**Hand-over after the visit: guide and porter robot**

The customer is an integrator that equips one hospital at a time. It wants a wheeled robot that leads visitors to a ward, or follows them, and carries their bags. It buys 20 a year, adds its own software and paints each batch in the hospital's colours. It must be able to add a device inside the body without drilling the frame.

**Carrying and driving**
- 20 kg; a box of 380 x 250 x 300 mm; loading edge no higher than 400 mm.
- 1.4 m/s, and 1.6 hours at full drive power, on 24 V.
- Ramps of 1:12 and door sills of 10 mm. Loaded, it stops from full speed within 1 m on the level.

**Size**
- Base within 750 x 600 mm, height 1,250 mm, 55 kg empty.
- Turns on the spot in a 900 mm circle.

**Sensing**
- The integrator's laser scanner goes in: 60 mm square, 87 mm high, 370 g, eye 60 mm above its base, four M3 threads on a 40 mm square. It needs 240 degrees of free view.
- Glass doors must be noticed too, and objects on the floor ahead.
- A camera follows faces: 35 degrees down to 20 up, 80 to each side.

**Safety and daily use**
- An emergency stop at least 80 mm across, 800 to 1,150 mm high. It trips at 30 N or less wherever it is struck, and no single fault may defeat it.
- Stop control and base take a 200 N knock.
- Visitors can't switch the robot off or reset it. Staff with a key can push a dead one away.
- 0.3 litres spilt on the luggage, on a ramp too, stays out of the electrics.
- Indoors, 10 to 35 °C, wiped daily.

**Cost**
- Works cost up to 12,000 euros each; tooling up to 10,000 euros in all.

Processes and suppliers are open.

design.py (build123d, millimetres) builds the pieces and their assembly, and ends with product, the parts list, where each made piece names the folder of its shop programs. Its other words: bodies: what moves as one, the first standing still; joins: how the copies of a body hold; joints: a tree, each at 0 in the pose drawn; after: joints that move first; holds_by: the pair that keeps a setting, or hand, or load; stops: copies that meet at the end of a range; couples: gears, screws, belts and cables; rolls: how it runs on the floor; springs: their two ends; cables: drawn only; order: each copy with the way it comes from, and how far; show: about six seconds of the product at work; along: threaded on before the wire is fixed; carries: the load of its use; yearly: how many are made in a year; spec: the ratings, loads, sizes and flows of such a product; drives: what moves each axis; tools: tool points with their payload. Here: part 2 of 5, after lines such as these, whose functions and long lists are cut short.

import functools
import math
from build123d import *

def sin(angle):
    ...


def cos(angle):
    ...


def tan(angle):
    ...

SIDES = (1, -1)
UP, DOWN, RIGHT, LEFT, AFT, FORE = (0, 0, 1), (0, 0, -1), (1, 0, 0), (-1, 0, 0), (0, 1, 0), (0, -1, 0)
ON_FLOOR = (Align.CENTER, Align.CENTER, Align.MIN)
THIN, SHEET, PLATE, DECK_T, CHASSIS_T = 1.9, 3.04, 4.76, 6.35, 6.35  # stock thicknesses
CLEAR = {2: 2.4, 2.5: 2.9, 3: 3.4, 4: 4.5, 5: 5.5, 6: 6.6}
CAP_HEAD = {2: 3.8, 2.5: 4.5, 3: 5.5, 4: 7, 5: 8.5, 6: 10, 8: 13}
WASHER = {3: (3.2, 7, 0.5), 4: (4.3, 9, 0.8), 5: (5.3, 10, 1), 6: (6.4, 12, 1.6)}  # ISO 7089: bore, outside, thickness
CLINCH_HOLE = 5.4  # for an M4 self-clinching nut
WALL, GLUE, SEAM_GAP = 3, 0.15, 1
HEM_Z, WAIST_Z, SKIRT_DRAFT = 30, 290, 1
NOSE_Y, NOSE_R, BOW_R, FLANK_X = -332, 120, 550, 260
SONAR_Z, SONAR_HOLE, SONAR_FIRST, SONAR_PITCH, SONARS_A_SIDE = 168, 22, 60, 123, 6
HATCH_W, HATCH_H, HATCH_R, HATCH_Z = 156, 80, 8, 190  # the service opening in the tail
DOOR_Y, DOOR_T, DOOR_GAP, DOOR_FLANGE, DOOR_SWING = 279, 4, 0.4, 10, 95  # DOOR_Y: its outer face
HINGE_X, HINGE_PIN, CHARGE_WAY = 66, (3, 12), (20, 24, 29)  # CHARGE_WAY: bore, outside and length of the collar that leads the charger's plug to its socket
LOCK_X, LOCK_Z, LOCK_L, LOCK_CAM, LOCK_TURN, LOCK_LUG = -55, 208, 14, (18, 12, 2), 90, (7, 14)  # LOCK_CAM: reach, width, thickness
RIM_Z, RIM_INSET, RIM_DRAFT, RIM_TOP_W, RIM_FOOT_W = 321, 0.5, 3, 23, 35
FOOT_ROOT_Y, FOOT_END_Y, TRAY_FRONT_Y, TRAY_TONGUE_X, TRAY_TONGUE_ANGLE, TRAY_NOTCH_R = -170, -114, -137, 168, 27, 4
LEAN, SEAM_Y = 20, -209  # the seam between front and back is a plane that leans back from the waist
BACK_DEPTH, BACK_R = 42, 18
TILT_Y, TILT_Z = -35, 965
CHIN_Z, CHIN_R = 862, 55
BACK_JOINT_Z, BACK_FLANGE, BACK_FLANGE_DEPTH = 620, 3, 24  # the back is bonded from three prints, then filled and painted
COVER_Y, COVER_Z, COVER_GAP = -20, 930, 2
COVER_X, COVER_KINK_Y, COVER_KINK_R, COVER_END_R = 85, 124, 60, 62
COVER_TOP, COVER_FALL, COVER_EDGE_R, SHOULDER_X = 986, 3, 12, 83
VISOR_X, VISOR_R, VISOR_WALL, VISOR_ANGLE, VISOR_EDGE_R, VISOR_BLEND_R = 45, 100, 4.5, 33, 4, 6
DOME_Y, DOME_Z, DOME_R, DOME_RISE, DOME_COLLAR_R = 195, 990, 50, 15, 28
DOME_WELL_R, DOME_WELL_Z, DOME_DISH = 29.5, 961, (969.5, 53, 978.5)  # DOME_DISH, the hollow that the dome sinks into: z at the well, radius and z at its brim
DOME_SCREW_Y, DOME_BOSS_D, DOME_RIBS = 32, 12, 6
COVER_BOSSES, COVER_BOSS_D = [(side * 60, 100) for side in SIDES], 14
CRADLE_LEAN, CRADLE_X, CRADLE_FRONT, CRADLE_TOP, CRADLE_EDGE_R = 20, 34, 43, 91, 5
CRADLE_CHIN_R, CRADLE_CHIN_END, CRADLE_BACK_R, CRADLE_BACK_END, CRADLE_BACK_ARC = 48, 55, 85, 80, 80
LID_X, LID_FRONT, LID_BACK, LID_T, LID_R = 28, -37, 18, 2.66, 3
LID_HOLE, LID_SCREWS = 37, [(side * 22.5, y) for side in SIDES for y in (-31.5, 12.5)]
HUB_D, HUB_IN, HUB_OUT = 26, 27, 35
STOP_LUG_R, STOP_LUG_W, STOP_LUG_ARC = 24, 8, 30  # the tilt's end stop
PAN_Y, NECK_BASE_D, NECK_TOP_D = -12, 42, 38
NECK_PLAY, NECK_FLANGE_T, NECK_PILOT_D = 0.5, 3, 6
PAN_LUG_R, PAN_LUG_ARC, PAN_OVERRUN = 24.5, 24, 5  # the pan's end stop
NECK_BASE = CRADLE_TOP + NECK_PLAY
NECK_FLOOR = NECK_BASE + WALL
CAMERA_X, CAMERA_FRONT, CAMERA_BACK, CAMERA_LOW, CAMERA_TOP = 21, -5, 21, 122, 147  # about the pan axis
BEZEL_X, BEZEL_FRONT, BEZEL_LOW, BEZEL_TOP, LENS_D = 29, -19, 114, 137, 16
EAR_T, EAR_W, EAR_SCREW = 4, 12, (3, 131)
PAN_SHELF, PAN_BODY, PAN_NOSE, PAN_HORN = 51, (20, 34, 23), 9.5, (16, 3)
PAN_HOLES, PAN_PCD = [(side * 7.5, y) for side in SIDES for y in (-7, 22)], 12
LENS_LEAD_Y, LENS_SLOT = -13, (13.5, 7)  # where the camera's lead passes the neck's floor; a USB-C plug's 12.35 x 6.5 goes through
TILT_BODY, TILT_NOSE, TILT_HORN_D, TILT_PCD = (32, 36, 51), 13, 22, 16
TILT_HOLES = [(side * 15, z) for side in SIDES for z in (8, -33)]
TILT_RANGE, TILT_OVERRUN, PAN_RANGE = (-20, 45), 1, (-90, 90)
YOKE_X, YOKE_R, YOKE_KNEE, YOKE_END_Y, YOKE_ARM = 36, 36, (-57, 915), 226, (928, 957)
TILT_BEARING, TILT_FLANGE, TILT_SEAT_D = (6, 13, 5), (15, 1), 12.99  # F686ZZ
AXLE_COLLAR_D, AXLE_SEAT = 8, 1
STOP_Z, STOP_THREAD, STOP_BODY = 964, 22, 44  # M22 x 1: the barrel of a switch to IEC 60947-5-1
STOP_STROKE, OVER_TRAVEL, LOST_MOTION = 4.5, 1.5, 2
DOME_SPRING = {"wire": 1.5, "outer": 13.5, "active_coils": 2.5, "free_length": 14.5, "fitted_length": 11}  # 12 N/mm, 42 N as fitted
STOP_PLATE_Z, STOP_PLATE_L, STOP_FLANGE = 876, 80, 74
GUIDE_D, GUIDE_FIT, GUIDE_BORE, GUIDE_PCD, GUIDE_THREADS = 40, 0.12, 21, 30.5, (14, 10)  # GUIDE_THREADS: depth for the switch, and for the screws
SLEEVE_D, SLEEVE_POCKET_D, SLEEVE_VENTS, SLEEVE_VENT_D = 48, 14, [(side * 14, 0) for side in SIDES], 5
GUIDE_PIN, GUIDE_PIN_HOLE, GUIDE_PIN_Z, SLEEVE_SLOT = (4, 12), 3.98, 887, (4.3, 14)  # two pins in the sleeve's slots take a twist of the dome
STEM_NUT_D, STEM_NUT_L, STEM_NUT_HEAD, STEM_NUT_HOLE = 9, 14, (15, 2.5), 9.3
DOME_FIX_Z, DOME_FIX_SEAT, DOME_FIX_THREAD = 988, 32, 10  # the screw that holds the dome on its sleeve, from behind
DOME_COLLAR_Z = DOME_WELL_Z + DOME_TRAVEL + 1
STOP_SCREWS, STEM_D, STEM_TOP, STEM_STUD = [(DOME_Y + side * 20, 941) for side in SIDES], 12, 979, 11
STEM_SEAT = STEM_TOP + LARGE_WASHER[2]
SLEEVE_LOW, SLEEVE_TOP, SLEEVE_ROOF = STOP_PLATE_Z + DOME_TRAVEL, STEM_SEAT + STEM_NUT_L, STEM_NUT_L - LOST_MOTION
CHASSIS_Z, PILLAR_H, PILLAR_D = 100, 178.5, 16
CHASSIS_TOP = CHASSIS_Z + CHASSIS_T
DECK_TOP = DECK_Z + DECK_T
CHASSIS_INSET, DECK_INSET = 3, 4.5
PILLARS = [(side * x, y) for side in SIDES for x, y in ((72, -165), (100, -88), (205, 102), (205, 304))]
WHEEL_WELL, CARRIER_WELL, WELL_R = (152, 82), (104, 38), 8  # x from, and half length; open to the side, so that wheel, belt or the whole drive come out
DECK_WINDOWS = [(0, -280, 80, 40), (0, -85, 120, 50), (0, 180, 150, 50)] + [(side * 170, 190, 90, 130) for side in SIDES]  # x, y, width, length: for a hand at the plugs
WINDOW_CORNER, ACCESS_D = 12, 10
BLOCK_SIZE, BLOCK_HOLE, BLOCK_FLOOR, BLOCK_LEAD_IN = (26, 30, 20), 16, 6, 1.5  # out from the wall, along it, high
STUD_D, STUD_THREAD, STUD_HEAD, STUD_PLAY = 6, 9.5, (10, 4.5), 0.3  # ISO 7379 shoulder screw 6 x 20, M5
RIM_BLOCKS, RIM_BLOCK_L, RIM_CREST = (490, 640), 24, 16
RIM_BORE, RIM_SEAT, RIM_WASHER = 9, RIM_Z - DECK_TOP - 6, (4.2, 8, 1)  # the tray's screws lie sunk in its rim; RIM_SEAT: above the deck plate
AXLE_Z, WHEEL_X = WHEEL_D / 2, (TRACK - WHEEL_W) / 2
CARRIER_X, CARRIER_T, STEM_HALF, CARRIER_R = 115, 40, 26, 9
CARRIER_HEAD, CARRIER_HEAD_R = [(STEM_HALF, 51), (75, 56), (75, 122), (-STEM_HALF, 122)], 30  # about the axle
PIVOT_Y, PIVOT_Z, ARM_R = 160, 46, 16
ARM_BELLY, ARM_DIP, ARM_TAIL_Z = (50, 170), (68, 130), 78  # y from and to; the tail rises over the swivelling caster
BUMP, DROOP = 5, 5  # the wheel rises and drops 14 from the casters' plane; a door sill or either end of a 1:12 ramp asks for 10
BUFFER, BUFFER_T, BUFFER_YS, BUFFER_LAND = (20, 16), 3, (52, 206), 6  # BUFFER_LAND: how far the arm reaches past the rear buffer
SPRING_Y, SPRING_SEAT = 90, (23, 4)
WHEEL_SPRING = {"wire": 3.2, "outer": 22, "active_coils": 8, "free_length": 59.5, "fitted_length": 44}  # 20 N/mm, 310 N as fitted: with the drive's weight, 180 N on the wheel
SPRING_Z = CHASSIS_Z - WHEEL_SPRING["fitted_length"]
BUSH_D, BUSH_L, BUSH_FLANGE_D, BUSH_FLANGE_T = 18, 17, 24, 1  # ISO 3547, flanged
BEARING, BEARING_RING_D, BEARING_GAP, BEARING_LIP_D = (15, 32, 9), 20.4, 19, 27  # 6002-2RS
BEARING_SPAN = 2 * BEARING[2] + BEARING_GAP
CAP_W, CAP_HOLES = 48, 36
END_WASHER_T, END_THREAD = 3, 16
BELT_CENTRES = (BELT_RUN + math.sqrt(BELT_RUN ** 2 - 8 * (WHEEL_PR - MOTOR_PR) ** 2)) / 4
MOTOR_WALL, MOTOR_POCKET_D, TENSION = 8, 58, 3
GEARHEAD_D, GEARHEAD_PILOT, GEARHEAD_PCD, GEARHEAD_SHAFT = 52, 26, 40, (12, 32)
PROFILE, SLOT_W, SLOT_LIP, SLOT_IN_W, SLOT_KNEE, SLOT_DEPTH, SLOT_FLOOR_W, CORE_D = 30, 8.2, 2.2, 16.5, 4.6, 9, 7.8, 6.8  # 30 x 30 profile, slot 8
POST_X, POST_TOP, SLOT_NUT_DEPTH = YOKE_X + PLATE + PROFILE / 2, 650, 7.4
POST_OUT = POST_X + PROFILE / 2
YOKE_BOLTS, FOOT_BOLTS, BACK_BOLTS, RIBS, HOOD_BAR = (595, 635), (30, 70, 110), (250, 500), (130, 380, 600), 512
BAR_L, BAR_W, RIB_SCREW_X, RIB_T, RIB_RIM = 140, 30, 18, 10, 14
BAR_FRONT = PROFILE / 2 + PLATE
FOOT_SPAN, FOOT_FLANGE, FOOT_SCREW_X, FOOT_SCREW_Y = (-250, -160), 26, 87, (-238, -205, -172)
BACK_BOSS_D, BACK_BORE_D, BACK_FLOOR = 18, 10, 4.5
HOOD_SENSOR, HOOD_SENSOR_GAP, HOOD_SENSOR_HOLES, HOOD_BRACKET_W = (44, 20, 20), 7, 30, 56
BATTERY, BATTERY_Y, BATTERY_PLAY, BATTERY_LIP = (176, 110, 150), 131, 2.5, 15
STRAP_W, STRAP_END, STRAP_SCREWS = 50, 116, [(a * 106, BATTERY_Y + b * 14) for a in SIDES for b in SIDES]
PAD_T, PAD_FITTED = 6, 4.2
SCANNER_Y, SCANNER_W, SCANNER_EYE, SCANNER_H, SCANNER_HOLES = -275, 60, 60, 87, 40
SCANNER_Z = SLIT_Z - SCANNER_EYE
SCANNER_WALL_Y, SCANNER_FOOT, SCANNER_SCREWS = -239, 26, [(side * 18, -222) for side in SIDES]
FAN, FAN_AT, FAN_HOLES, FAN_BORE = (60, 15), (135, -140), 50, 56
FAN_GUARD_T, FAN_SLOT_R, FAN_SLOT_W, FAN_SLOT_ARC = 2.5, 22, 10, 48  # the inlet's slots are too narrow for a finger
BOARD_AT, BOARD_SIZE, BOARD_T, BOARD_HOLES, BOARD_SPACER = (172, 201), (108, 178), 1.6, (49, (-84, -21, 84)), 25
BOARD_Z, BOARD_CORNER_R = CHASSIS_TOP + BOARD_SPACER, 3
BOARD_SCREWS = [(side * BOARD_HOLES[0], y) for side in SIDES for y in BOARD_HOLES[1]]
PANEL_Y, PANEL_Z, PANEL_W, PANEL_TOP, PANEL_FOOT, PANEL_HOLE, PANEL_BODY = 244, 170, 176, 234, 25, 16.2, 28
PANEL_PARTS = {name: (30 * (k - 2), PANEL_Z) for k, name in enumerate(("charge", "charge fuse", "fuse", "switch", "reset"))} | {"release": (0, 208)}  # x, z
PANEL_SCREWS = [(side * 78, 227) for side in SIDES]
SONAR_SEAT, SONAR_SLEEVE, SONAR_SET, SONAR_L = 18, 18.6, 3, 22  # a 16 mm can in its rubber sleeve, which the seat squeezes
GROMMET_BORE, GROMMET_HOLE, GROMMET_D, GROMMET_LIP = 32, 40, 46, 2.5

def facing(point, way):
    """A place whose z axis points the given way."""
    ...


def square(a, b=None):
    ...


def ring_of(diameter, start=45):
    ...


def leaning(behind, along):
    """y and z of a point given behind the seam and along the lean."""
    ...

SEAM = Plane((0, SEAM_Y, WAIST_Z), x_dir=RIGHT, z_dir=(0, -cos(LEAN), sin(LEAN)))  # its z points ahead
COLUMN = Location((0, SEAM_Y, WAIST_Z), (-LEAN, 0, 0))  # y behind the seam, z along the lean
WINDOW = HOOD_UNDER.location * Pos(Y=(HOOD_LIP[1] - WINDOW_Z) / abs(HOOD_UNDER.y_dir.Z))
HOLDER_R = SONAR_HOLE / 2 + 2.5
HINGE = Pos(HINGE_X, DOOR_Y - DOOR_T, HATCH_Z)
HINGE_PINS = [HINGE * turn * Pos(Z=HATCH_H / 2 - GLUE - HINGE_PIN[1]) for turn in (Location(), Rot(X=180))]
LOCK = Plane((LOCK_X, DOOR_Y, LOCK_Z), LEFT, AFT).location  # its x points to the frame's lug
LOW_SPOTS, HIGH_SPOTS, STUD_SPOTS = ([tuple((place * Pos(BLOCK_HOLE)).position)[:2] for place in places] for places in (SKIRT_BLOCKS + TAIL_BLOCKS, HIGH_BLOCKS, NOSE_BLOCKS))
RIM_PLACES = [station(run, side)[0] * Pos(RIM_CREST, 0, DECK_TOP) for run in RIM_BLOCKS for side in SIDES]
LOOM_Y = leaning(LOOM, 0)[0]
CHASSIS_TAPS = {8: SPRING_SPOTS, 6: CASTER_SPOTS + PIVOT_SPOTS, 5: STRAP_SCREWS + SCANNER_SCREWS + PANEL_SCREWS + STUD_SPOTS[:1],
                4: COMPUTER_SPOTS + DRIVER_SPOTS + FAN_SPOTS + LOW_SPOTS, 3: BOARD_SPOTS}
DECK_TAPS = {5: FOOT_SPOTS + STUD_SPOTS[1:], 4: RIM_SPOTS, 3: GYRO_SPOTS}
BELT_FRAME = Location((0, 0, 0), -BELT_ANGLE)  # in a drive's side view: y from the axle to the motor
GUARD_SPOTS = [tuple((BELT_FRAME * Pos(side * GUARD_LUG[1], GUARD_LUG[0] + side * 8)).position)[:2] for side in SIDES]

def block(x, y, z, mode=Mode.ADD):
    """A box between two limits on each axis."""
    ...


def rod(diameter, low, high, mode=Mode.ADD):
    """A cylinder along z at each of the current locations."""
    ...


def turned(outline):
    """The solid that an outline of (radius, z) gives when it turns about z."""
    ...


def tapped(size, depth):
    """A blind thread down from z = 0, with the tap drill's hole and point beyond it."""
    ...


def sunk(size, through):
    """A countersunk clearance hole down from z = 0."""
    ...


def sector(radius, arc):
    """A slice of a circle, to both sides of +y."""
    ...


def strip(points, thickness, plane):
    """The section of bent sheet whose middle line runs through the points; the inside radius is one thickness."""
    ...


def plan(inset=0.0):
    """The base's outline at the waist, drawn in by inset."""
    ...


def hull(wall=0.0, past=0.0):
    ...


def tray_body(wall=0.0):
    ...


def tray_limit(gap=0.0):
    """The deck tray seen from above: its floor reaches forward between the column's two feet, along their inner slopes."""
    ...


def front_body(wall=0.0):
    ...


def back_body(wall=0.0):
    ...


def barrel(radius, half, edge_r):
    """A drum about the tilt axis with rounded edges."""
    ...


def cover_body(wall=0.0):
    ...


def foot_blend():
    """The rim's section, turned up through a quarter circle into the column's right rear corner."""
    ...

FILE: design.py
@functools.cache
def column_back():
    """The column's back with its two feet, flanges and screw bosses, before it is parted for the printer."""
    bosses = [COLUMN * facing((side * POST_X, PROFILE / 2, along), AFT) for side in SIDES for along in BACK_BOLTS]
    top = COVER_Z - COVER_GAP / 2
    with BuildPart(mode=Mode.PRIVATE) as flanges:
        block((-BACK_FLANGE, BACK_FLANGE), (SEAM_Y, 100), (DECK_TOP + 30, BACK_JOINT_Z))
        block((-FLANK_X, FLANK_X), (SEAM_Y, 100), (BACK_JOINT_Z - BACK_FLANGE, BACK_JOINT_Z + BACK_FLANGE))
        split(bisect_by=SEAM.offset(-BACK_FLANGE_DEPTH), keep=Keep.BOTTOM)
    with BuildPart(mode=Mode.PRIVATE) as room:
        add(back_body(WALL))
        add(flanges.part, mode=Mode.SUBTRACT)
        with Locations(bosses):
            rod(BACK_BOSS_D, 0, BACK_DEPTH, Mode.SUBTRACT)
        with Locations(COVER_BOSSES):
            rod(COVER_BOSS_D, CHIN_Z, top + 1, Mode.SUBTRACT)
    with BuildPart(mode=Mode.PRIVATE) as feet:
        add(tray_body())
        block((-FLANK_X - 5, FLANK_X + 5), (FOOT_ROOT_Y, FOOT_END_Y), (DECK_TOP - 5, RIM_Z + 1), Mode.INTERSECT)
        block((BACK_R - TRAY_TONGUE_X, TRAY_TONGUE_X - BACK_R), (SEAM_Y, 0), (DECK_TOP - 6, RIM_Z + 2), Mode.SUBTRACT)
        add([foot_blend(), foot_blend().mirror(Plane.YZ)])
        add(tray_body(WALL), mode=Mode.SUBTRACT)
        extrude(tray_limit(SEAM_GAP), RIM_Z + 1, dir=UP, mode=Mode.SUBTRACT)
    with BuildPart(mode=Mode.PRIVATE) as back:
        add([back_body(), feet.part])
        add(room.part, mode=Mode.SUBTRACT)
        split(bisect_by=SEAM.offset(-SEAM_GAP / 2), keep=Keep.BOTTOM)
        block((-FLANK_X, FLANK_X), (SEAM_Y, 300), (DECK_TOP, top), Mode.INTERSECT)
        with Locations(bosses):
            rod(CLEAR[4], 0, BACK_FLOOR, Mode.SUBTRACT)
            rod(BACK_BORE_D, BACK_FLOOR, BACK_DEPTH, Mode.SUBTRACT)
        with Locations(COVER_BOSSES):
            rod(CLEAR[4], CHIN_Z, top, Mode.SUBTRACT)
            rod(CAP_HEAD[4] + 1.5, CHIN_Z, top - BACK_FLOOR, Mode.SUBTRACT)
    return back.part


@functools.cache
def make_nape_shell():
    with BuildPart() as nape:
        add(column_back())
        split(bisect_by=Plane.XY.offset(BACK_JOINT_Z))
    return nape.part


@functools.cache
def make_right_back_shell():
    with BuildPart() as back:
        add(column_back())
        block((0, FLANK_X), (SEAM_Y - 5, 100), (WAIST_Z, BACK_JOINT_Z), Mode.INTERSECT)
    return back.part


@functools.cache
def make_left_back_shell():
    with BuildPart() as back:
        mirror(make_right_back_shell(), about=Plane.YZ)
    return back.part


@functools.cache
def make_top_cover():
    low, seat = COVER_Z + COVER_GAP / 2, COVER_Z - COVER_GAP / 2
    with BuildPart(mode=Mode.PRIVATE) as visor:
        add(barrel(VISOR_R, VISOR_X, VISOR_EDGE_R))
        split(bisect_by=Plane((0, TILT_Y, TILT_Z), RIGHT, (0, cos(VISOR_ANGLE), -sin(VISOR_ANGLE))))
        split(bisect_by=Plane.XY.offset(COVER_TOP - 2 * WALL))
    with BuildPart() as cover:
        add([cover_body(), visor.part])
        root = new_edges(cover_body(), visor.part, combined=cover.part)
        fillet([edge for edge in root if edge.center().Y > COVER_Y + 15 or abs(edge.center().X) > VISOR_X - 1], VISOR_BLEND_R)
        add([cover_body(WALL), barrel(VISOR_R - VISOR_WALL, VISOR_X - VISOR_WALL, 0)], mode=Mode.SUBTRACT)
        block((-COVER_X - 1, COVER_X + 1), (COVER_Y + COVER_GAP / 2, 300), (low, TILT_Z + VISOR_R), Mode.INTERSECT)
        roof = COVER_TOP - WALL / 2
        with Locations(COVER_BOSSES):
            rod(COVER_BOSS_D - 2, seat, roof - COVER_BOSSES[0][1] * tan(COVER_FALL))
            rod(5, seat, seat + 10, Mode.SUBTRACT)
        under_roof = Plane((0, 0, roof - DOME_Y * tan(COVER_FALL)), RIGHT, (0, sin(COVER_FALL), cos(COVER_FALL)))
        mouth, brim, brim_z = DOME_DISH
        well_screws, floor, side_wall = [(0, side * DOME_SCREW_Y) for side in SIDES], DOME_WELL_Z - WALL, DOME_WELL_R + WALL
        with Locations((0, DOME_Y)):  # the dome's well, on two legs that stand on the stop plate
            add(turned([(0, floor), (side_wall, floor), (side_wall, mouth - WALL), (brim + 1, brim_z - 2 * WALL), (brim + 1, COVER_TOP), (0, COVER_TOP)]).split(under_roof, Keep.BOTTOM))
            with Locations(well_screws):
                rod(DOME_BOSS_D, STOP_PLATE_Z, mouth)
                rod(CLEAR[4], STOP_PLATE_Z, COVER_TOP, Mode.SUBTRACT)
                rod(CAP_HEAD[4] + 1.5, STOP_PLATE_Z + WALL, COVER_TOP, Mode.SUBTRACT)
            add(turned([(0, DOME_WELL_Z), (DOME_WELL_R, DOME_WELL_Z), (DOME_WELL_R, mouth), (brim, brim_z), (brim, COVER_TOP), (0, COVER_TOP)]), mode=Mode.SUBTRACT)
            rod(SLEEVE_D + 3, floor, COVER_TOP, Mode.SUBTRACT)
    return cover.part


@functools.cache
def make_stop_dome():
    """Hollow; its ribs sit over the sleeve, and one screw from behind holds it there. Its origin is the middle of its widest circle."""
    low, seat, boss = DOME_COLLAR_Z - DOME_Z, SLEEVE_TOP - DOME_Z, STEM_NUT_HEAD[0] / 2 + WALL
    with BuildPart() as dome:
        with BuildSketch(Plane.XZ):
            Ellipse(DOME_R, DOME_RISE)
            with Locations((0, low)):
                Rectangle(2 * DOME_COLLAR_R, -low, align=(Align.CENTER, Align.MIN))
            with Locations((boss, low)):
                RectangleRounded(DOME_COLLAR_R - 2 - boss, 2 * (DOME_RISE / 2 - low), 4, align=(Align.MIN, Align.CENTER), mode=Mode.SUBTRACT)
            split(bisect_by=Plane.YZ)
        revolve(axis=Axis.Z)
        with BuildSketch(Plane.XY.offset(low)):
            with PolarLocations(0, DOME_RIBS):
                Rectangle(DOME_COLLAR_R - 1, WALL - 1, align=(Align.MIN, Align.CENTER))
        extrude(amount=DOME_RISE / 2 + 1 - low)
        with Locations(facing((0, 0, DOME_FIX_Z - DOME_Z), AFT)):
            rod(CAP_HEAD[3] + WALL, SLEEVE_D / 2 - 1, DOME_COLLAR_R)
            rod(CLEAR[3], boss + 1, DOME_FIX_SEAT, Mode.SUBTRACT)
            rod(CAP_HEAD[3] + 1, DOME_FIX_SEAT, DOME_R, Mode.SUBTRACT)
        socket, recess, over_nut = SLEEVE_D / 2 + 0.25, STEM_NUT_HEAD[0] / 2 + 0.75, seat + STEM_NUT_HEAD[1] + LOST_MOTION + 0.5
        add(turned([(0, low), (socket + 1, low), (socket, low + 1), (socket, seat), (recess, seat), (recess, over_nut), (0, over_nut)]), mode=Mode.SUBTRACT)
    return dome.part


def hatch(inset, front, back):
    """The service opening's outline, drawn in by inset, between two values of y."""
    with BuildPart(mode=Mode.PRIVATE) as prism:
        with BuildSketch(Plane.XZ.offset(-back)):
            with Locations((0, HATCH_Z)):
                RectangleRounded(HATCH_W - 2 * inset, HATCH_H - 2 * inset, HATCH_R - inset)
        extrude(amount=back - front)
    return prism.part


@functools.cache
def make_door_frame():
    """A tunnel from the service panel out through the tail cover, to which its flange is bonded from inside. The door shuts on its lug, and the lock's cam turns behind it.."""
    front, inside = PANEL_Y + SEAM_GAP / 2, HATCH_W / 2 - GLUE - WALL
    with BuildPart() as frame:
        add(hatch(-DOOR_FLANGE, front, DOOR_Y + DOOR_FLANGE))
        add(hull(WALL + GLUE), mode=Mode.INTERSECT)
        add(hull(2 * WALL + GLUE), mode=Mode.SUBTRACT)
        add(hatch(GLUE, front, DOOR_Y))
        chamfer(frame.faces().filter_by(Plane.XZ).sort_by(Axis.Y)[-1].edges(), 0.8)
        add(hatch(GLUE + WALL, front, DOOR_Y), mode=Mode.SUBTRACT)
        jamb = hatch(WALL, DOOR_Y - 2 * DOOR_T, DOOR_Y).split(Plane.YZ.offset(HINGE_X + DOOR_T + DOOR_GAP))
        add(jamb)
        block((-inside - 1, LOCK_LUG[0] - inside), (DOOR_Y - LOCK_L + 0.2, DOOR_Y - DOOR_T), (LOCK_Z - LOCK_LUG[1] / 2, LOCK_Z + LOCK_LUG[1] / 2))
        with Locations(HINGE):
            Cylinder(HINGE_PIN[0] / 2 + 0.15, HATCH_H, mode=Mode.SUBTRACT)
    return frame.part


@functools.cache
def make_service_door():
    """Locks away brake release, switch, reset and fuses."""
    bore, collar, length = CHARGE_WAY
    with BuildPart() as door:
        add(hatch(GLUE + WALL + DOOR_GAP, DOOR_Y - DOOR_T, DOOR_Y))
        split(bisect_by=Plane.YZ.offset(HINGE_X), keep=Keep.BOTTOM)
        with Locations(HINGE):
            Cylinder(DOOR_T, HATCH_H - 2 * (GLUE + WALL + DOOR_GAP))
        with Locations(HINGE_PINS):
            rod(HINGE_PIN[0] + 0.2, 0, HINGE_PIN[1], Mode.SUBTRACT)
        with Locations(facing((PANEL_PARTS["charge"][0], DOOR_Y, PANEL_Z), FORE)):
            rod(collar, 0, length)
            add(turned([(0, 0), (bore / 2 + 1, 0), (bore / 2, 1), (bore / 2, length), (0, length)]), mode=Mode.SUBTRACT)
        with Locations(LOCK):
            rod(PANEL_HOLE, -DOOR_T, 0, Mode.SUBTRACT)
    return door.part


@functools.cache
def make_sonar_holder():
    """A short horn. Its spigot is bonded into the skirt's hole."""
    spigot, seat = SONAR_HOLE / 2 - GLUE, SONAR_SEAT / 2
    with BuildPart() as holder:
        add(turned([(spigot - 1.2, 2), (spigot - 0.3, 2), (spigot, 1.7), (spigot, 0), (HOLDER_R, 0), (HOLDER_R, -2), (seat + 2.5, -4), (seat + 2.5, -16),
                    (seat + 0.6, -16), (seat, -15), (seat, -SONAR_SET), (seat - 1.5, -SONAR_SET), (seat - 1.5, 1 - SONAR_SET)]))
    return holder.part


def wall_block(wall_r, height, sliding_ends):
    """Screwed to the frame first."""
    reach, width, _ = BLOCK_SIZE
    edge = GLUE + width ** 2 / (8 * wall_r)
    with BuildPart(mode=Mode.PRIVATE) as piece:
        with BuildSketch() as outline:
            with BuildLine():
                ThreePointArc((edge, width / 2), (GLUE, 0), (edge, -width / 2))
                Polyline((edge, -width / 2), (4, -width / 2), (reach, -7), (reach, 7), (4, width / 2), (edge, width / 2))
            make_face()
            fillet(outline.vertices().group_by(Axis.X)[-1], 5)
        extrude(amount=height / cos(SKIRT_DRAFT), dir=(sin(SKIRT_DRAFT), 0, cos(SKIRT_DRAFT)))
        chamfer([e for end in sliding_ends for e in piece.faces().sort_by(Axis.Z)[end].edges() if e.center().X > 1], BLOCK_LEAD_IN)
    return piece.part


@functools.cache
def make_skirt_block():
    """Stands on the chassis plate. Its screw is reached from above, through the deck plate."""
    height, bore = BLOCK_SIZE[2], CAP_HEAD[4] / 2 + 0.75
    with BuildPart() as piece:
        add(wall_block(BOW_R, height, [0]))
        with Locations((BLOCK_HOLE, 0)):
            add(turned([(0, BLOCK_FLOOR), (bore, BLOCK_FLOOR), (bore, height - 1), (bore + 1, height), (0, height)]), mode=Mode.SUBTRACT)
            rod(CLEAR[4], 0, BLOCK_FLOOR, Mode.SUBTRACT)
    return piece.part


@functools.cache
def make_waist_block():
    """Hangs under the deck plate and takes an M4 insert."""
    with BuildPart() as piece:
        add(wall_block(BOW_R, BLOCK_SIZE[2], [-1]))
        with Locations((BLOCK_HOLE, 0)):
            rod(5, 0, BLOCK_SIZE[2], Mode.SUBTRACT)
    return piece.part


@functools.cache
def make_nose_block():
    """A fork that slides onto its stud as the skirt goes on: no screw lies under the column."""
    half, mouth = (STUD_D + STUD_PLAY) / 2, BLOCK_SIZE[0] + 1
    with BuildPart() as piece:
        add(wall_block(NOSE_R - WALL, BLOCK_SIZE[2] - STUD_PLAY, [0, -1]))
        with BuildSketch():
            jaw = [(BLOCK_HOLE, half), (BLOCK_HOLE + STUD_D, half), (mouth, half + BLOCK_LEAD_IN)]
            Polygon(*[(x, -y) for x, y in jaw], *reversed(jaw), align=None)
            with Locations((BLOCK_HOLE, 0)):
                Circle(half)
        extrude(amount=BLOCK_SIZE[2], mode=Mode.SUBTRACT)
    return piece.part


@functools.cache
def make_rim_block():
    """Fills the tray's rolled rim for a short way. Screwed to the deck plate first; its screw is reached through the tray's rim."""
    with BuildPart() as piece:
        with Locations(RIM_PLACES[-2].inverse()):
            add(tray_body(WALL + GLUE))
        block((-RIM_CREST, RIM_FOOT_W - RIM_CREST - 2 * WALL), (-RIM_BLOCK_L / 2, RIM_BLOCK_L / 2), (0, RIM_Z), Mode.INTERSECT)
        rod(CLEAR[4], 0, RIM_SEAT, Mode.SUBTRACT)
        rod(RIM_BORE, RIM_SEAT, RIM_Z - DECK_TOP + 1, Mode.SUBTRACT)
    return piece.part


def rib(along, rim):
    """A former with two M4 inserts, screwed to its cross bar before the front shell is bonded onto it."""
    with BuildPart(mode=Mode.PRIVATE) as piece:
        with Locations((COLUMN * Pos(Z=along)).inverse()):
            add(front_body(WALL + GLUE))
        block((-FLANK_X, FLANK_X), (-200, -BAR_FRONT), (-RIB_T / 2, RIB_T / 2), Mode.INTERSECT)
        box = piece.part.bounding_box()
        for side in SIDES:  # room for the cross bar's screw heads
            block((side * (POST_X - 20), side * FLANK_X), (-BAR_FRONT - 5, 0), (-RIB_T, RIB_T), Mode.SUBTRACT)
        with BuildSketch():
            with Locations((0, -BAR_FRONT - RIB_RIM)):
                RectangleRounded(2 * (box.max.X - rim), -box.min.Y - BAR_FRONT - 2 * RIB_RIM - 4, 8, align=(Align.CENTER, Align.MAX))
        extrude(amount=RIB_T, both=True, mode=Mode.SUBTRACT)
        with Locations([facing((side * RIB_SCREW_X, -BAR_FRONT, 0), FORE) for side in SIDES]):
            rod(5, 0, 10, Mode.SUBTRACT)
    return piece.part


@functools.cache
def make_chest_rib():
    with BuildPart() as piece:
        add(rib(RIBS[0], 6.5 * RIB_RIM))
    return piece.part


@functools.cache
def make_neck_rib():
    with BuildPart() as piece:
        add(rib(RIBS[1], 3 * RIB_RIM))
    return piece.part


@functools.cache
def make_hood_rib():
    with BuildPart() as piece:
        add(rib(RIBS[2], 1.5 * RIB_RIM))
    return piece.part


# ================================================================ head; the cradle's origin is on the tilt axis, with z along the neck
def cradle_profile():
    knee = (-CRADLE_FRONT, -math.sqrt(CRADLE_CHIN_R ** 2 - CRADLE_FRONT ** 2))
    chin = (-CRADLE_CHIN_R * cos(CRADLE_CHIN_END), -CRADLE_CHIN_R * sin(CRADLE_CHIN_END))
    tip, crest = (CRADLE_BACK_R * sin(CRADLE_BACK_END), CRADLE_BACK_R * cos(CRADLE_BACK_END)), (LID_BACK - 4, CRADLE_TOP)
    with BuildSketch(Plane.YZ, mode=Mode.PRIVATE) as profile:
        with BuildLine():
            Polyline(crest, (-CRADLE_FRONT, CRADLE_TOP), knee)
            RadiusArc(knee, chin, -CRADLE_CHIN_R)
            Line(chin, tip)
            RadiusArc(tip, crest, -CRADLE_BACK_ARC)
        make_face()
        fillet([profile.vertices().sort_by_distance(point)[0] for point in (knee, crest)], 20)
        fillet(profile.vertices().sort_by_distance((-CRADLE_FRONT, CRADLE_TOP))[0], CRADLE_EDGE_R + 1)
    return profile.sketch, Plane((0, *chin), RIGHT, (0, chin[1] - tip[1], tip[0] - chin[0]))


@functools.cache
def make_cradle():
    profile, underside = cradle_profile()
    lid_seat, inner = CRADLE_TOP - LID_T, CRADLE_X - WALL
    with BuildPart(mode=Mode.PRIVATE) as room:
        with BuildSketch(Plane.YZ):
            add(Plane.YZ.to_local_coords(profile))
            offset(amount=-WALL, kind=Kind.INTERSECTION)
        extrude(amount=inner, both=True)
        fillet([e for e in room.edges() if abs(e.center().X) > 1 and underside.to_local_coords(e.center()).Z > WALL + 0.1], CRADLE_EDGE_R - WALL)
        extrude(room.faces().sort_by(Axis(underside.origin, underside.z_dir))[0], WALL + 1)
    with BuildPart() as cradle:
        extrude(profile, CRADLE_X, both=True)
        fillet([e for e in cradle.edges() if abs(e.center().X) > 1 and underside.to_local_coords(e.center()).Z > 0.1], CRADLE_EDGE_R)
        add(room.part, mode=Mode.SUBTRACT)
        block((-inner - 1, inner + 1), (LID_FRONT - 1, LID_BACK - 1), (lid_seat - 2, lid_seat))  # the lid's ledge
        for x, y in LID_SCREWS:
            block((x - math.copysign(4, x), math.copysign(inner + 1, x)), (y - 4, y + 4), (lid_seat - 10, lid_seat))
        with BuildSketch(Plane.XY.offset(lid_seat)):
            with Locations((0, (LID_FRONT + LID_BACK) / 2)):
                RectangleRounded(2 * LID_X, LID_BACK - LID_FRONT, LID_R)
        extrude(amount=LID_T + 1, mode=Mode.SUBTRACT)
        block((4 - abs(LID_SCREWS[0][0]), abs(LID_SCREWS[0][0]) - 4), (LID_FRONT, LID_BACK), (lid_seat - 6, lid_seat), Mode.SUBTRACT)
        for side in SIDES:  # the pan's end stops
            block((side * (NECK_BASE_D / 2 - 2), side * (inner + 1)), (LID_SCREWS[0][1], PAN_Y - 3), (lid_seat - 5, lid_seat))
        with BuildSketch(Plane((0, PAN_Y, lid_seat))):  # room for the neck's collar and its lug
            Circle(NECK_BASE_D / 2 + 1)
            add(sector(PAN_LUG_R + 0.7, PAN_LUG_ARC + 2 * (PAN_RANGE[1] + PAN_OVERRUN)))
        extrude(amount=-6, mode=Mode.SUBTRACT)
        with Locations(LID_SCREWS):
            rod(4, lid_seat - 8, lid_seat, Mode.SUBTRACT)
        with BuildSketch(Plane((0, PAN_Y, PAN_SHELF))) as shelf:  # for the pan servo; the camera's lead swings round its tongue
            half = [(PAN_BODY[0] / 2 + 1, -PAN_NOSE - 1), (PAN_BODY[0] / 2 + 1, 6), (inner + 1, 6), (inner + 1, PAN_BODY[1] - PAN_NOSE + 2)]
            Polygon(*half, *[(-x, y) for x, y in reversed(half)], align=None)
            fillet(shelf.vertices().filter_by(lambda v: abs(v.X) < inner), 3)
        extrude(amount=-WALL)
        with Locations([(x, PAN_Y + y) for x, y in PAN_HOLES]):
            rod(CLEAR[2.5], PAN_SHELF - WALL, PAN_SHELF, Mode.SUBTRACT)
        right, left = (Rot(Y=side * 90) for side in SIDES)
        with Locations(right, left):  # hubs
            rod(HUB_D, HUB_IN, HUB_OUT)
        with Locations([right * Pos(spot) for spot in ring_of(TILT_PCD)]):
            rod(CLEAR[2.5], HUB_IN, HUB_OUT, Mode.SUBTRACT)
        with Locations([left * Pos(spot) for spot in ring_of(TILT_PCD)]):  # the horn's screws and their key pass here
            rod(CAP_HEAD[2.5] + 1, HUB_IN, HUB_OUT, Mode.SUBTRACT)
        with Locations(left):
            rod(4, HUB_IN, HUB_OUT, Mode.SUBTRACT)
            rod(AXLE_COLLAR_D + 0.2, HUB_OUT - AXLE_SEAT, HUB_OUT, Mode.SUBTRACT)
        with BuildSketch(Plane.YZ.offset(-inner - 1)):  # runs in the yoke's slot as the end stop
            SlotArc(Edge.make_circle(STOP_LUG_R, start_angle=90 - STOP_LUG_ARC / 2, end_angle=90 + STOP_LUG_ARC / 2), STOP_LUG_W)
        extrude(amount=YOKE_X + PLATE - inner - 2, dir=LEFT)
    return cradle.part


@functools.cache
def make_cradle_lid():
    """Its hole lies between the neck and its collar, and takes a push on the camera off the pan servo."""
    with BuildPart() as lid:
        with BuildSketch(Plane.XY.offset(CRADLE_TOP)):
            with Locations((0, (LID_FRONT + LID_BACK) / 2)):
                RectangleRounded(2 * LID_X - 0.6, LID_BACK - LID_FRONT - 0.6, LID_R)
            with Locations((0, PAN_Y)):
                Circle(LID_HOLE / 2, mode=Mode.SUBTRACT)
        extrude(amount=-LID_T)
        with Locations([(x, y, CRADLE_TOP) for x, y in LID_SCREWS]):
            add(sunk(3, LID_T), mode=Mode.SUBTRACT)
    return lid.part


def neck_holes():
    """For the horn's screws and the camera's lead.."""
    with BuildSketch(Plane.XY.offset(NECK_FLOOR), mode=Mode.PRIVATE) as holes:
        with Locations(ring_of(PAN_PCD)):
            Circle(CLEAR[2] / 2)
        with Locations((0, LENS_LEAD_Y)):
            SlotOverall(*LENS_SLOT)
    return holes.sketch


@functools.cache
def make_neck_collar():
    """Its hub sits over the pan servo's horn and leaves the camera's lead room above the servo."""
    horn_top, horn, hub = PAN_SHELF + PAN_BODY[2] + PAN_HORN[1], PAN_HORN[0] / 2 + 0.2, PAN_HORN[0] / 2 + 1.4
    top, journal, pilot = CRADLE_TOP - LID_T - NECK_PLAY, LID_HOLE / 2 - NECK_PLAY, NECK_PILOT_D / 2
    low = top - NECK_FLANGE_T
    with BuildPart() as collar:
        add(turned([(0, horn_top), (horn, horn_top), (horn, horn_top - 1.2), (horn + 0.3, horn_top - 1.5), (hub, horn_top - 1.5), (hub, low), (NECK_BASE_D / 2, low), (NECK_BASE_D / 2, top),
                    (journal, top), (journal, NECK_BASE), (pilot, NECK_BASE), (pilot, NECK_FLOOR - 1), (pilot - 0.5, NECK_FLOOR - 0.5), (0, NECK_FLOOR - 0.5)]))
        with BuildSketch(Plane.XY.offset(low)):  # the lug for the end stops
            add(sector(PAN_LUG_R, PAN_LUG_ARC))
        extrude(amount=NECK_FLANGE_T)
        extrude(neck_holes(), NECK_FLOOR - PAN_SHELF, dir=DOWN, mode=Mode.SUBTRACT)
    return collar.part


@functools.cache
def make_camera_neck():
    """A hollow neck with two ears for the camera. Its z is the pan axis."""
    ear_y, ear_z = EAR_SCREW
    with BuildPart() as neck:
        add(turned([(0, NECK_BASE), (NECK_BASE_D / 2, NECK_BASE), (NECK_BASE_D / 2, BEZEL_LOW - 6), (NECK_TOP_D / 2, CAMERA_LOW), (0, CAMERA_LOW)]))
        block((-CAMERA_X - EAR_T, CAMERA_X + EAR_T), (ear_y - EAR_W / 2, ear_y + EAR_W / 2), (CAMERA_LOW - EAR_T, ear_z))
        with Locations(facing((0, ear_y, ear_z), RIGHT)):
            Cylinder(EAR_W / 2, 2 * (CAMERA_X + EAR_T))
            Cylinder(CLEAR[3] / 2, 2 * (CAMERA_X + EAR_T), mode=Mode.SUBTRACT)
        block((-CAMERA_X, CAMERA_X), (-NECK_BASE_D, NECK_BASE_D), (CAMERA_LOW, CAMERA_TOP), Mode.SUBTRACT)
        block((-BEZEL_X, BEZEL_X), (-NECK_BASE_D, CAMERA_FRONT + 0.3), (BEZEL_LOW - 0.3, CAMERA_TOP), Mode.SUBTRACT)
        rod(NECK_TOP_D - 4, NECK_FLOOR, CAMERA_LOW, Mode.SUBTRACT)
        rod(NECK_PILOT_D + 0.4, NECK_BASE, NECK_FLOOR, Mode.SUBTRACT)
        extrude(neck_holes(), WALL, dir=DOWN, mode=Mode.SUBTRACT)
    return neck.part


def yoke_plate(cut_outs):
    """A side plate of the head, in the column's side view, from x = 0.."""
    edge = PROFILE / 2 - 1
    low = YOKE_BOLTS[0] - 15
    with BuildPart(mode=Mode.PRIVATE) as plate:
        with BuildSketch(Plane.YZ) as outline:
            Polygon((TILT_Y - YOKE_R + 2, TILT_Z - 5), YOKE_KNEE, leaning(-edge, RIBS[2] + BAR_W), leaning(-edge, low), leaning(edge, low), leaning(edge, POST_TOP + 8),
                    (80, YOKE_ARM[0]), (YOKE_END_Y, YOKE_ARM[0]), (YOKE_END_Y, YOKE_ARM[1]), (TILT_Y, YOKE_ARM[1]), align=None)
            with Locations((TILT_Y, TILT_Z)):
                Circle(YOKE_R)
            fillet(outline.vertices().filter_by(lambda v: v.Y < YOKE_ARM[0] + 1 or v.X > DOME_Y), 5)
            with Locations([leaning(0, along) for along in YOKE_BOLTS]):
                Circle(CLEAR[6] / 2, mode=Mode.SUBTRACT)
            with Locations(STOP_SCREWS):
                Circle(CLEAR[4] / 2, mode=Mode.SUBTRACT)
            with Locations((TILT_Y, TILT_Z)):
                add(cut_outs, mode=Mode.SUBTRACT)
        extrude(amount=PLATE)
    return plate.part

@functools.cache
def make_servo_yoke():
    with BuildSketch() as horn_hole:
        Circle(TILT_HORN_D / 2 + 1)
    with BuildPart() as plate:
        add(yoke_plate(horn_hole.sketch))
        with Locations([facing((0, TILT_Y + y, TILT_Z + z), LEFT) for y, z in TILT_HOLES]):
            add(sunk(2.5, PLATE), mode=Mode.SUBTRACT)
    return plate.part


@functools.cache
def make_bearing_yoke():
    width = STOP_LUG_W + 1.5
    beyond = TILT_OVERRUN + STOP_LUG_ARC / 2 - math.degrees((width - STOP_LUG_W) / 2 / STOP_LUG_R)
    with BuildSketch() as cut_outs:
        Circle(TILT_SEAT_D / 2)
        SlotArc(Edge.make_circle(STOP_LUG_R, start_angle=90 + CRADLE_LEAN - TILT_RANGE[1] - beyond, end_angle=90 + CRADLE_LEAN - TILT_RANGE[0] + beyond), width)
    with BuildPart() as plate:
        add(yoke_plate(cut_outs.sketch))
    return plate.part


STUB_SHOULDER = YOKE_X + PLATE + TILT_FLANGE[1] - TILT_BEARING[2] - HUB_OUT + AXLE_SEAT
STUB_OUTLINE = [(AXLE_COLLAR_D / 2 - 0.3, 0), (AXLE_COLLAR_D / 2, 0.3), (AXLE_COLLAR_D / 2, STUB_SHOULDER), (TILT_BEARING[0] / 2 - 0.005, STUB_SHOULDER),
                (TILT_BEARING[0] / 2 - 0.005, STUB_SHOULDER + TILT_BEARING[2] - 0.5), (TILT_BEARING[0] / 2 - 0.305, STUB_SHOULDER + TILT_BEARING[2] - 0.2)]


@functools.cache
def make_stub_axle():
    """The cradle's idle pivot: a collar that sits in the hub, and a journal for the bearing.."""
    with BuildPart() as axle:
        add(turned([(0, 0), *STUB_OUTLINE, (0, STUB_OUTLINE[-1][1])]))
        rod(3.2, 0, STUB_OUTLINE[-1][1], Mode.SUBTRACT)
    return axle.part


@functools.cache
def make_stop_plate():
    """A channel between the yoke's arms."""
    x = YOKE_X - SHEET / 2
    with BuildPart() as plate:
        extrude(strip([(-x, STOP_FLANGE), (-x, -SHEET / 2), (x, -SHEET / 2), (x, STOP_FLANGE)], SHEET, Plane.XZ), STOP_PLATE_L / 2, both=True)
        fillet(plate.edges().filter_by(Axis.X).group_by(Axis.Z)[-1], 3)
        rod(GUIDE_BORE - 2, -SHEET, 0, Mode.SUBTRACT)
        with Locations(ring_of(GUIDE_PCD)):
            rod(CLEAR[4], -SHEET, 0, Mode.SUBTRACT)
        with Locations([(0, side * DOME_SCREW_Y) for side in SIDES]):
            rod(CLINCH_HOLE, -SHEET, 0, Mode.SUBTRACT)
        with Locations([facing((0, y - DOME_Y, z - STOP_PLATE_Z), RIGHT) for y, z in STOP_SCREWS]):
            Cylinder(CLINCH_HOLE / 2, 2 * YOKE_X, mode=Mode.SUBTRACT)
    return plate.part


GUIDE_L, SLEEVE_L = STOP_Z - STOP_PLATE_Z, SLEEVE_TOP - SLEEVE_LOW
SLEEVE_POCKET = STEM_SEAT + DOME_SPRING["fitted_length"] - SLEEVE_LOW


@functools.cache
def make_dome_guide():
    """Holds the stop switch in its top, and guides the dome over a length greater than the dome's radius.."""
    with BuildPart() as guide:
        rod(GUIDE_D - GUIDE_FIT, 0, GUIDE_L)
        chamfer(guide.edges().filter_by(GeomType.CIRCLE), 0.8)
        rod(GUIDE_BORE, 0, GUIDE_L, Mode.SUBTRACT)
        rod(STOP_THREAD, GUIDE_L - GUIDE_THREADS[0], GUIDE_L, Mode.SUBTRACT)
        with Locations([Pos(spot) * Rot(X=180) for spot in ring_of(GUIDE_PCD)]):
            add(tapped(4, GUIDE_THREADS[1]), mode=Mode.SUBTRACT)
        with Locations(facing((0, 0, GUIDE_PIN_Z - STOP_PLATE_Z), RIGHT)):
            Cylinder(GUIDE_PIN_HOLE / 2, GUIDE_D, mode=Mode.SUBTRACT)
    return guide.part


@functools.cache
def make_dome_sleeve():
    """Slides over the guide and lands on the stop plate, so that no twist, no blow at the dome's rim and no hard one reaches the switch's stem.."""
    bore, ceiling = GUIDE_D / 2, SLEEVE_L - SLEEVE_ROOF
    with BuildPart() as sleeve:
        rod(SLEEVE_D, 0, SLEEVE_L)
        chamfer(sleeve.edges().filter_by(GeomType.CIRCLE), 0.5)
        add(turned([(0, 0), (bore + 0.8, 0), (bore, 0.8), (bore, ceiling), (0, ceiling)]), mode=Mode.SUBTRACT)
        rod(SLEEVE_POCKET_D, ceiling, SLEEVE_POCKET, Mode.SUBTRACT)
        rod(STEM_NUT_HOLE, ceiling, SLEEVE_L, Mode.SUBTRACT)
        Box(SLEEVE_D + 2, *SLEEVE_SLOT, align=ON_FLOOR, mode=Mode.SUBTRACT)
        with Locations(facing((0, SLEEVE_D / 2, DOME_FIX_Z - SLEEVE_LOW), AFT)):
            add(tapped(3, DOME_FIX_THREAD), mode=Mode.SUBTRACT)
        with Locations(SLEEVE_VENTS):
            rod(SLEEVE_VENT_D, ceiling, SLEEVE_L, Mode.SUBTRACT)
    return sleeve.part


def coil(wire, outer, fitted_length, **_):
    return tube(outer, outer - 2 * wire, fitted_length)


@functools.cache
def make_dome_spring():
    return coil(**DOME_SPRING)


def chassis_outline():
    """What the laser cuts; the small holes are drilled afterwards."""
    (near, half), (inner, narrow), far = WHEEL_WELL, CARRIER_WELL, FLANK_X + 2 * WELL_R
    with BuildSketch(mode=Mode.PRIVATE) as well:
        Polygon((inner, -narrow), (near, -narrow), (near, -half), (far, -half), (far, half), (near, half), (near, narrow), (inner, narrow), align=None)
        fillet(well.vertices(), WELL_R)
        mirror(about=Plane.YZ)
    with BuildSketch(mode=Mode.PRIVATE) as inlet:
        for turn in range(45, 360, 90):
            SlotArc(Edge.make_circle(FAN_SLOT_R, start_angle=turn - FAN_SLOT_ARC / 2, end_angle=turn + FAN_SLOT_ARC / 2), FAN_SLOT_W)
    with BuildSketch(mode=Mode.PRIVATE) as outline:
        add(plan(CHASSIS_INSET))
        add(well.sketch, mode=Mode.SUBTRACT)
        fillet([v for v in outline.vertices() if abs(abs(v.Y) - half) < 0.01 and abs(v.X) > WHEEL_X], WELL_R)
        with Locations(FAN_AT):
            add(inlet.sketch, mode=Mode.SUBTRACT)
    return outline.sketch


@functools.cache
def make_chassis_plate():
    with BuildPart() as plate:
        extrude(chassis_outline(), CHASSIS_T, dir=UP)
        for size, spots in [*CHASSIS_TAPS.items(), (CLEAR[6], PILLARS)]:
            with Locations(spots):
                rod(size, 0, CHASSIS_T, Mode.SUBTRACT)
    return plate.part


def deck_outline():
    with BuildSketch(mode=Mode.PRIVATE) as outline:
        add(plan(DECK_INSET))
        for x, y, width, length in DECK_WINDOWS:
            with Locations((x, y)):
                RectangleRounded(width, length, WINDOW_CORNER, mode=Mode.SUBTRACT)
        with Locations((0, LOOM_Y)):
            Circle(GROMMET_HOLE / 2, mode=Mode.SUBTRACT)
        with Locations(LOW_SPOTS):  # a long driver passes here
            Circle(ACCESS_D / 2, mode=Mode.SUBTRACT)
    return outline.sketch


@functools.cache
def make_deck_plate():
    with BuildPart() as plate:
        extrude(deck_outline(), DECK_T, dir=UP)
        for size, spots in DECK_TAPS.items():
            with Locations(spots):
                rod(size, 0, DECK_T, Mode.SUBTRACT)
        for size, spots in ((6, PILLARS), (4, HIGH_SPOTS)):
            with Locations([(x, y, DECK_T) for x, y in spots]):
                add(sunk(size, DECK_T), mode=Mode.SUBTRACT)
    return plate.part


def tap_both_ends(length):
    with Locations(Pos(Z=length), Rot(X=180)):
        add(tapped(6, END_THREAD), mode=Mode.SUBTRACT)


@functools.cache
def make_pillar():
    with BuildPart() as pillar:
        rod(PILLAR_D, 0, PILLAR_H)
        chamfer(pillar.edges().filter_by(GeomType.CIRCLE), 0.5)
        tap_both_ends(PILLAR_H)
    return pillar.part


def profile_outline():
    """30 x 30 aluminium profile with four 8 mm slots."""
    half = PROFILE / 2
    slot = [(SLOT_W / 2, half), (SLOT_W / 2, half - SLOT_LIP), (SLOT_IN_W / 2, half - SLOT_LIP), (SLOT_IN_W / 2, half - SLOT_KNEE), (SLOT_FLOOR_W / 2, half - SLOT_DEPTH)]
    side = [(half, half - 1), (half - 1, half), *slot, *[(-x, y) for x, y in reversed(slot)]]
    return [(x * cos(turn) - y * sin(turn), x * sin(turn) + y * cos(turn)) for turn in (0, 90, 180, 270) for x, y in side]


POST_FOOT = (DECK_TOP - WAIST_Z) / cos(LEAN)


@functools.cache
def make_column_post():
    with BuildPart() as post:
        with BuildSketch(Plane.XY.offset(-PROFILE)):
            Polygon(*profile_outline(), align=None)
            Circle(CORE_D / 2, mode=Mode.SUBTRACT)
        extrude(amount=POST_TOP + PROFILE)
        split(bisect_by=Plane((0, 0, POST_FOOT), RIGHT, (0, -sin(LEAN), cos(LEAN))))
        with Locations([facing((0, 0, along), RIGHT) for along in YOKE_BOLTS]):
            Cylinder(CLEAR[6] / 2, PROFILE, mode=Mode.SUBTRACT)
    return post.part


@functools.cache
def make_cross_bar():
    with BuildPart() as bar:
        with BuildSketch():
            RectangleRounded(BAR_L, BAR_W, 3)
            for x, size in ((POST_X, 6), (RIB_SCREW_X, 4)):
                with Locations([(side * x, 0) for side in SIDES]):
                    Circle(CLEAR[size] / 2, mode=Mode.SUBTRACT)
        extrude(amount=PLATE)
    return bar.part


@functools.cache
def make_right_post_foot():
    """An angle that joins a post's outer slot to the deck plate; x = 0 on the post, z = 0 on the plate."""
    top = [(y, z - DECK_TOP) for y, z in (leaning(side * PROFILE / 2, FOOT_BOLTS[-1] + 16) for side in SIDES)]
    with BuildPart() as foot:
        section = strip([(SHEET / 2, 140), (SHEET / 2, SHEET / 2), (FOOT_FLANGE, SHEET / 2)], SHEET, Plane.XZ.offset(-FOOT_SPAN[0]))
        extrude(section, FOOT_SPAN[1] - FOOT_SPAN[0], dir=AFT)
        fillet(foot.edges().filter_by(Axis.Z).group_by(Axis.X)[-1], 5)
        with BuildSketch(Plane.YZ) as side_view:
            Polygon((FOOT_SPAN[0], 0), (FOOT_SPAN[1], 0), (FOOT_SPAN[1], 50), *top, (FOOT_SPAN[0], 22), align=None)
            fillet(side_view.vertices().filter_by(lambda v: v.Y > 1), 6)
        extrude(amount=FOOT_FLANGE, mode=Mode.INTERSECT)
        with Locations([(FOOT_SCREW_X - POST_OUT, y) for y in FOOT_SCREW_Y]):
            rod(CLEAR[5], 0, SHEET, Mode.SUBTRACT)
        with Locations([facing((0, y, z - DECK_TOP), RIGHT) for y, z in (leaning(0, along) for along in FOOT_BOLTS)]):
            rod(CLEAR[6], 0, SHEET, Mode.SUBTRACT)
    return foot.part


@functools.cache
def make_left_post_foot():
    with BuildPart() as foot:
        mirror(make_right_post_foot(), about=Plane.YZ)
    return foot.part


HOOD_SEAT = COLUMN.inverse() * WINDOW * Pos(Z=HOOD_SENSOR_GAP + HOOD_SENSOR[2])  # the sensor's back, in the column's frame


@functools.cache
def make_hood_bracket():
    """Reaches from a cross bar into the hood; in the column's frame."""
    seat, way = (HOOD_SEAT * Pos(Z=THIN / 2)).position, -HOOD_SEAT.y_axis.direction
    y = -BAR_FRONT - THIN / 2
    knee, tip = seat + way * ((y - seat.Y) / way.Y), seat + way * HOOD_SENSOR[1] / 2
    with BuildPart() as bracket:
        extrude(strip([(y, HOOD_BAR - 10), (y, knee.Z), (tip.Y, tip.Z)], THIN, Plane.YZ), HOOD_BRACKET_W / 2, both=True)
        fillet([e for e in bracket.edges() if abs(e.length - THIN) < 0.01], 3)
        with Locations([facing((side * RIB_SCREW_X, -BAR_FRONT, HOOD_BAR), FORE) for side in SIDES]):
            rod(CLINCH_HOLE, 0, THIN, Mode.SUBTRACT)
        with Locations([HOOD_SEAT * Pos(side * HOOD_SENSOR_HOLES / 2) for side in SIDES]):
            rod(CLEAR[3], 0, THIN, Mode.SUBTRACT)
    return bracket.part


@functools.cache
def make_scanner_bracket():
    """A Z that lifts the scanner's eye to the slit; z = 0 on the chassis."""
    top = SCANNER_Z - CHASSIS_TOP - SHEET / 2
    line = [(SCANNER_WALL_Y + SCANNER_FOOT, SHEET / 2), (SCANNER_WALL_Y, SHEET / 2), (SCANNER_WALL_Y, top), (SCANNER_Y - SCANNER_W / 2 + 2, top)]
    with BuildPart() as bracket:
        extrude(strip(line, SHEET, Plane.YZ), SCANNER_W / 2 - 2, both=True)
        fillet([e for e in bracket.edges() if abs(e.length - SHEET) < 0.01 and abs(e.center().Y - SCANNER_WALL_Y) > 10], 4)
        with Locations(SCANNER_SCREWS):
            rod(CLEAR[5], 0, SHEET, Mode.SUBTRACT)
        with Locations([(a, SCANNER_Y + b, top) for a, b in square(SCANNER_HOLES)]):
            rod(CLEAR[3], -SHEET, SHEET, Mode.SUBTRACT)
    return bracket.part


@functools.cache
def make_service_panel():
    """Charge socket, both fuses, main switch, reset button and brake release stand in it behind the tail's opening; z = 0 on the chassis."""
    y = PANEL_Y - THIN / 2
    with BuildPart() as panel:
        extrude(strip([(PANEL_Y - PANEL_FOOT, THIN / 2), (y, THIN / 2), (y, PANEL_TOP - CHASSIS_TOP)], THIN, Plane.YZ), PANEL_W / 2, both=True)
        fillet(panel.edges().filter_by(Axis.Y).group_by(Axis.Z)[-1] + panel.edges().filter_by(Axis.Z).group_by(Axis.Y)[0], 4)
        with Locations(PANEL_SCREWS):
            rod(CLEAR[5], 0, THIN, Mode.SUBTRACT)
        with Locations([facing((x, PANEL_Y, z - CHASSIS_TOP), FORE) for x, z in PANEL_PARTS.values()]):
            rod(PANEL_HOLE, 0, THIN, Mode.SUBTRACT)
    return panel.part


@functools.cache
def make_battery_tray():
    """Its lips hold the battery fore and aft; its ears lie under the strap's feet."""
    y = BATTERY[1] / 2 + BATTERY_PLAY + THIN / 2
    with BuildPart() as tray:
        extrude(strip([(-y, BATTERY_LIP), (-y, THIN / 2), (y, THIN / 2), (y, BATTERY_LIP)], THIN, Plane.YZ), BATTERY[0] / 2 - 4, both=True)
        fillet(tray.edges().filter_by(Axis.Y).group_by(Axis.Z)[-1], 3)
        with BuildSketch():
            RectangleRounded(2 * STRAP_END, STRAP_W, 3)
        extrude(amount=THIN)
        with Locations([(x, y - BATTERY_Y) for x, y in STRAP_SCREWS]):
            rod(CLEAR[5], 0, THIN, Mode.SUBTRACT)
    return tray.part


@functools.cache
def make_battery_strap():
    x, top = BATTERY[0] / 2 + BATTERY_PLAY + THIN / 2, BATTERY[2] + PAD_FITTED + THIN / 2
    half = [(STRAP_END, THIN / 2), (x, THIN / 2), (x, top)]
    with BuildPart() as strap:
        extrude(strip(half + [(-a, b) for a, b in reversed(half)], THIN, Plane.XZ), STRAP_W / 2, both=True)
        fillet([e for e in strap.edges().filter_by(Axis.Z) if abs(e.center().X) > STRAP_END - 1], 3)
        with Locations([(x, y - BATTERY_Y) for x, y in STRAP_SCREWS]):
            rod(CLEAR[5], 0, THIN, Mode.SUBTRACT)
    return strap.part


@functools.cache
def make_battery_pad():
    """Foam, drawn at its free thickness; the strap squeezes it."""
    with BuildPart() as pad:
        with BuildSketch():
            RectangleRounded(BATTERY[0] - 30, STRAP_W - 6, 5)
        extrude(amount=PAD_T)
    return pad.part


@functools.cache
def make_power_board():
    with BuildPart() as board:
        with BuildSketch():
            RectangleRounded(*BOARD_SIZE, BOARD_CORNER_R)
            with Locations(BOARD_SCREWS):
                Circle(WASHER[3][0] / 2, mode=Mode.SUBTRACT)
        extrude(amount=BOARD_T)
    return board.part


# The carrier and the guard are built in the unit's side view: x aft, y up from the axle, z outward.
def side_view(x):
    return Plane((x, 0, AXLE_Z), AFT, RIGHT).location


PIVOT_LEVEL, DIP_LEVEL = PIVOT_Z - AXLE_Z, SPRING_Z + SPRING_SEAT[1] - AXLE_Z


def arm_top(along, swing):
    """A point of the arm's back, which lies flat on a buffer when the carrier has swung so far."""
    return along, PIVOT_LEVEL + (CHASSIS_Z - BUFFER_T - PIVOT_Z) / cos(swing) - (along - PIVOT_Y) * tan(swing)


def carrier_outline(aft):
    """aft: 1 where the arm runs the way that the motor leans, -1 where it runs the other way."""
    front, rear = (y + BUFFER[1] / 2 for y in BUFFER_YS)
    heel, root, tail = (-STEM_HALF, -STEM_HALF), arm_top(STEM_HALF, -BUMP), rear + BUFFER_LAND
    belly, dip = [(y, PIVOT_LEVEL - ARM_R) for y in ARM_BELLY] + [(tail, ARM_TAIL_Z - AXLE_Z)], [(y, DIP_LEVEL) for y in reversed(ARM_DIP)]
    lands = [arm_top(tail, DROOP), arm_top(rear - BUFFER[1], DROOP), arm_top(front, -BUMP)]
    arm = [heel, *belly, *lands[:2], *dip, lands[2], root]
    with BuildSketch(mode=Mode.PRIVATE) as outline:
        Polygon(*[(aft * x, y) for x, y in arm], *CARRIER_HEAD[::aft], align=None)
        for corners, radius in (([(aft * x, y) for x, y in (heel, *belly, *dip, root)] + CARRIER_HEAD[:2], CARRIER_R), ([(aft * x, y) for x, y in lands], 2), (CARRIER_HEAD[2:], CARRIER_HEAD_R)):
            fillet([outline.vertices().sort_by_distance(corner)[0] for corner in corners], radius)
    return outline.sketch


def motor_slots():
    """The gearhead's pilot and its four screws slide along the belt to tension it."""
    with BuildSketch(mode=Mode.PRIVATE) as slots:
        with Locations(BELT_FRAME * Pos(Y=BELT_CENTRES)):
            SlotCenterToCenter(TENSION, GEARHEAD_PILOT + 0.2, rotation=90)
            with Locations(ring_of(GEARHEAD_PCD)):
                SlotCenterToCenter(TENSION, CLEAR[5], rotation=90)
    return slots.sketch


def carrier(aft):
    """Motor and wheel bearings at one end, the pivot and its stop's tail at the other, and the spring's seat between them."""
    seat, bush = BEARING[1] / 2, BUSH_D / 2  # both H7: for two 6002 bearings, and for the pivot's bushes
    with BuildPart(mode=Mode.PRIVATE) as piece:
        extrude(carrier_outline(aft), CARRIER_T, dir=UP)
        with Locations(BELT_FRAME * Pos(Y=BELT_CENTRES)):
            rod(MOTOR_POCKET_D, 0, CARRIER_T - MOTOR_WALL, Mode.SUBTRACT)
        extrude(motor_slots(), CARRIER_T, dir=UP, mode=Mode.SUBTRACT)
        add(turned([(0, 0), (seat + 0.5, 0), (seat, 0.5), (seat, BEARING_SPAN), (BEARING_LIP_D / 2, BEARING_SPAN), (BEARING_LIP_D / 2, CARRIER_T), (0, CARRIER_T)]), mode=Mode.SUBTRACT)
        with Locations([Pos(spot) * Rot(X=180) for spot in square(CAP_HOLES)], [Pos(x, y, CARRIER_T) for x, y in GUARD_SPOTS]):
            add(tapped(4, 11), mode=Mode.SUBTRACT)
        with Locations((aft * PIVOT_Y, PIVOT_LEVEL)):
            add(turned([(0, 0), (bush + 0.4, 0), (bush, 0.4), (bush, CARRIER_T - 0.4), (bush + 0.4, CARRIER_T), (0, CARRIER_T)]), mode=Mode.SUBTRACT)
        with Locations(facing((aft * SPRING_Y, DIP_LEVEL, CARRIER_T / 2), FORE)):
            rod(SPRING_SEAT[0], 0, SPRING_SEAT[1], Mode.SUBTRACT)
    return piece.part


@functools.cache
def make_right_carrier():
    with BuildPart() as piece:
        add(carrier(1))
    return piece.part


@functools.cache
def make_left_carrier():
    with BuildPart() as piece:
        add(carrier(-1))
    return piece.part


@functools.cache
def make_wheel_spring():
    """Stands in the carrier's seat, and round a screw's head under the chassis plate."""
    return coil(**WHEEL_SPRING)
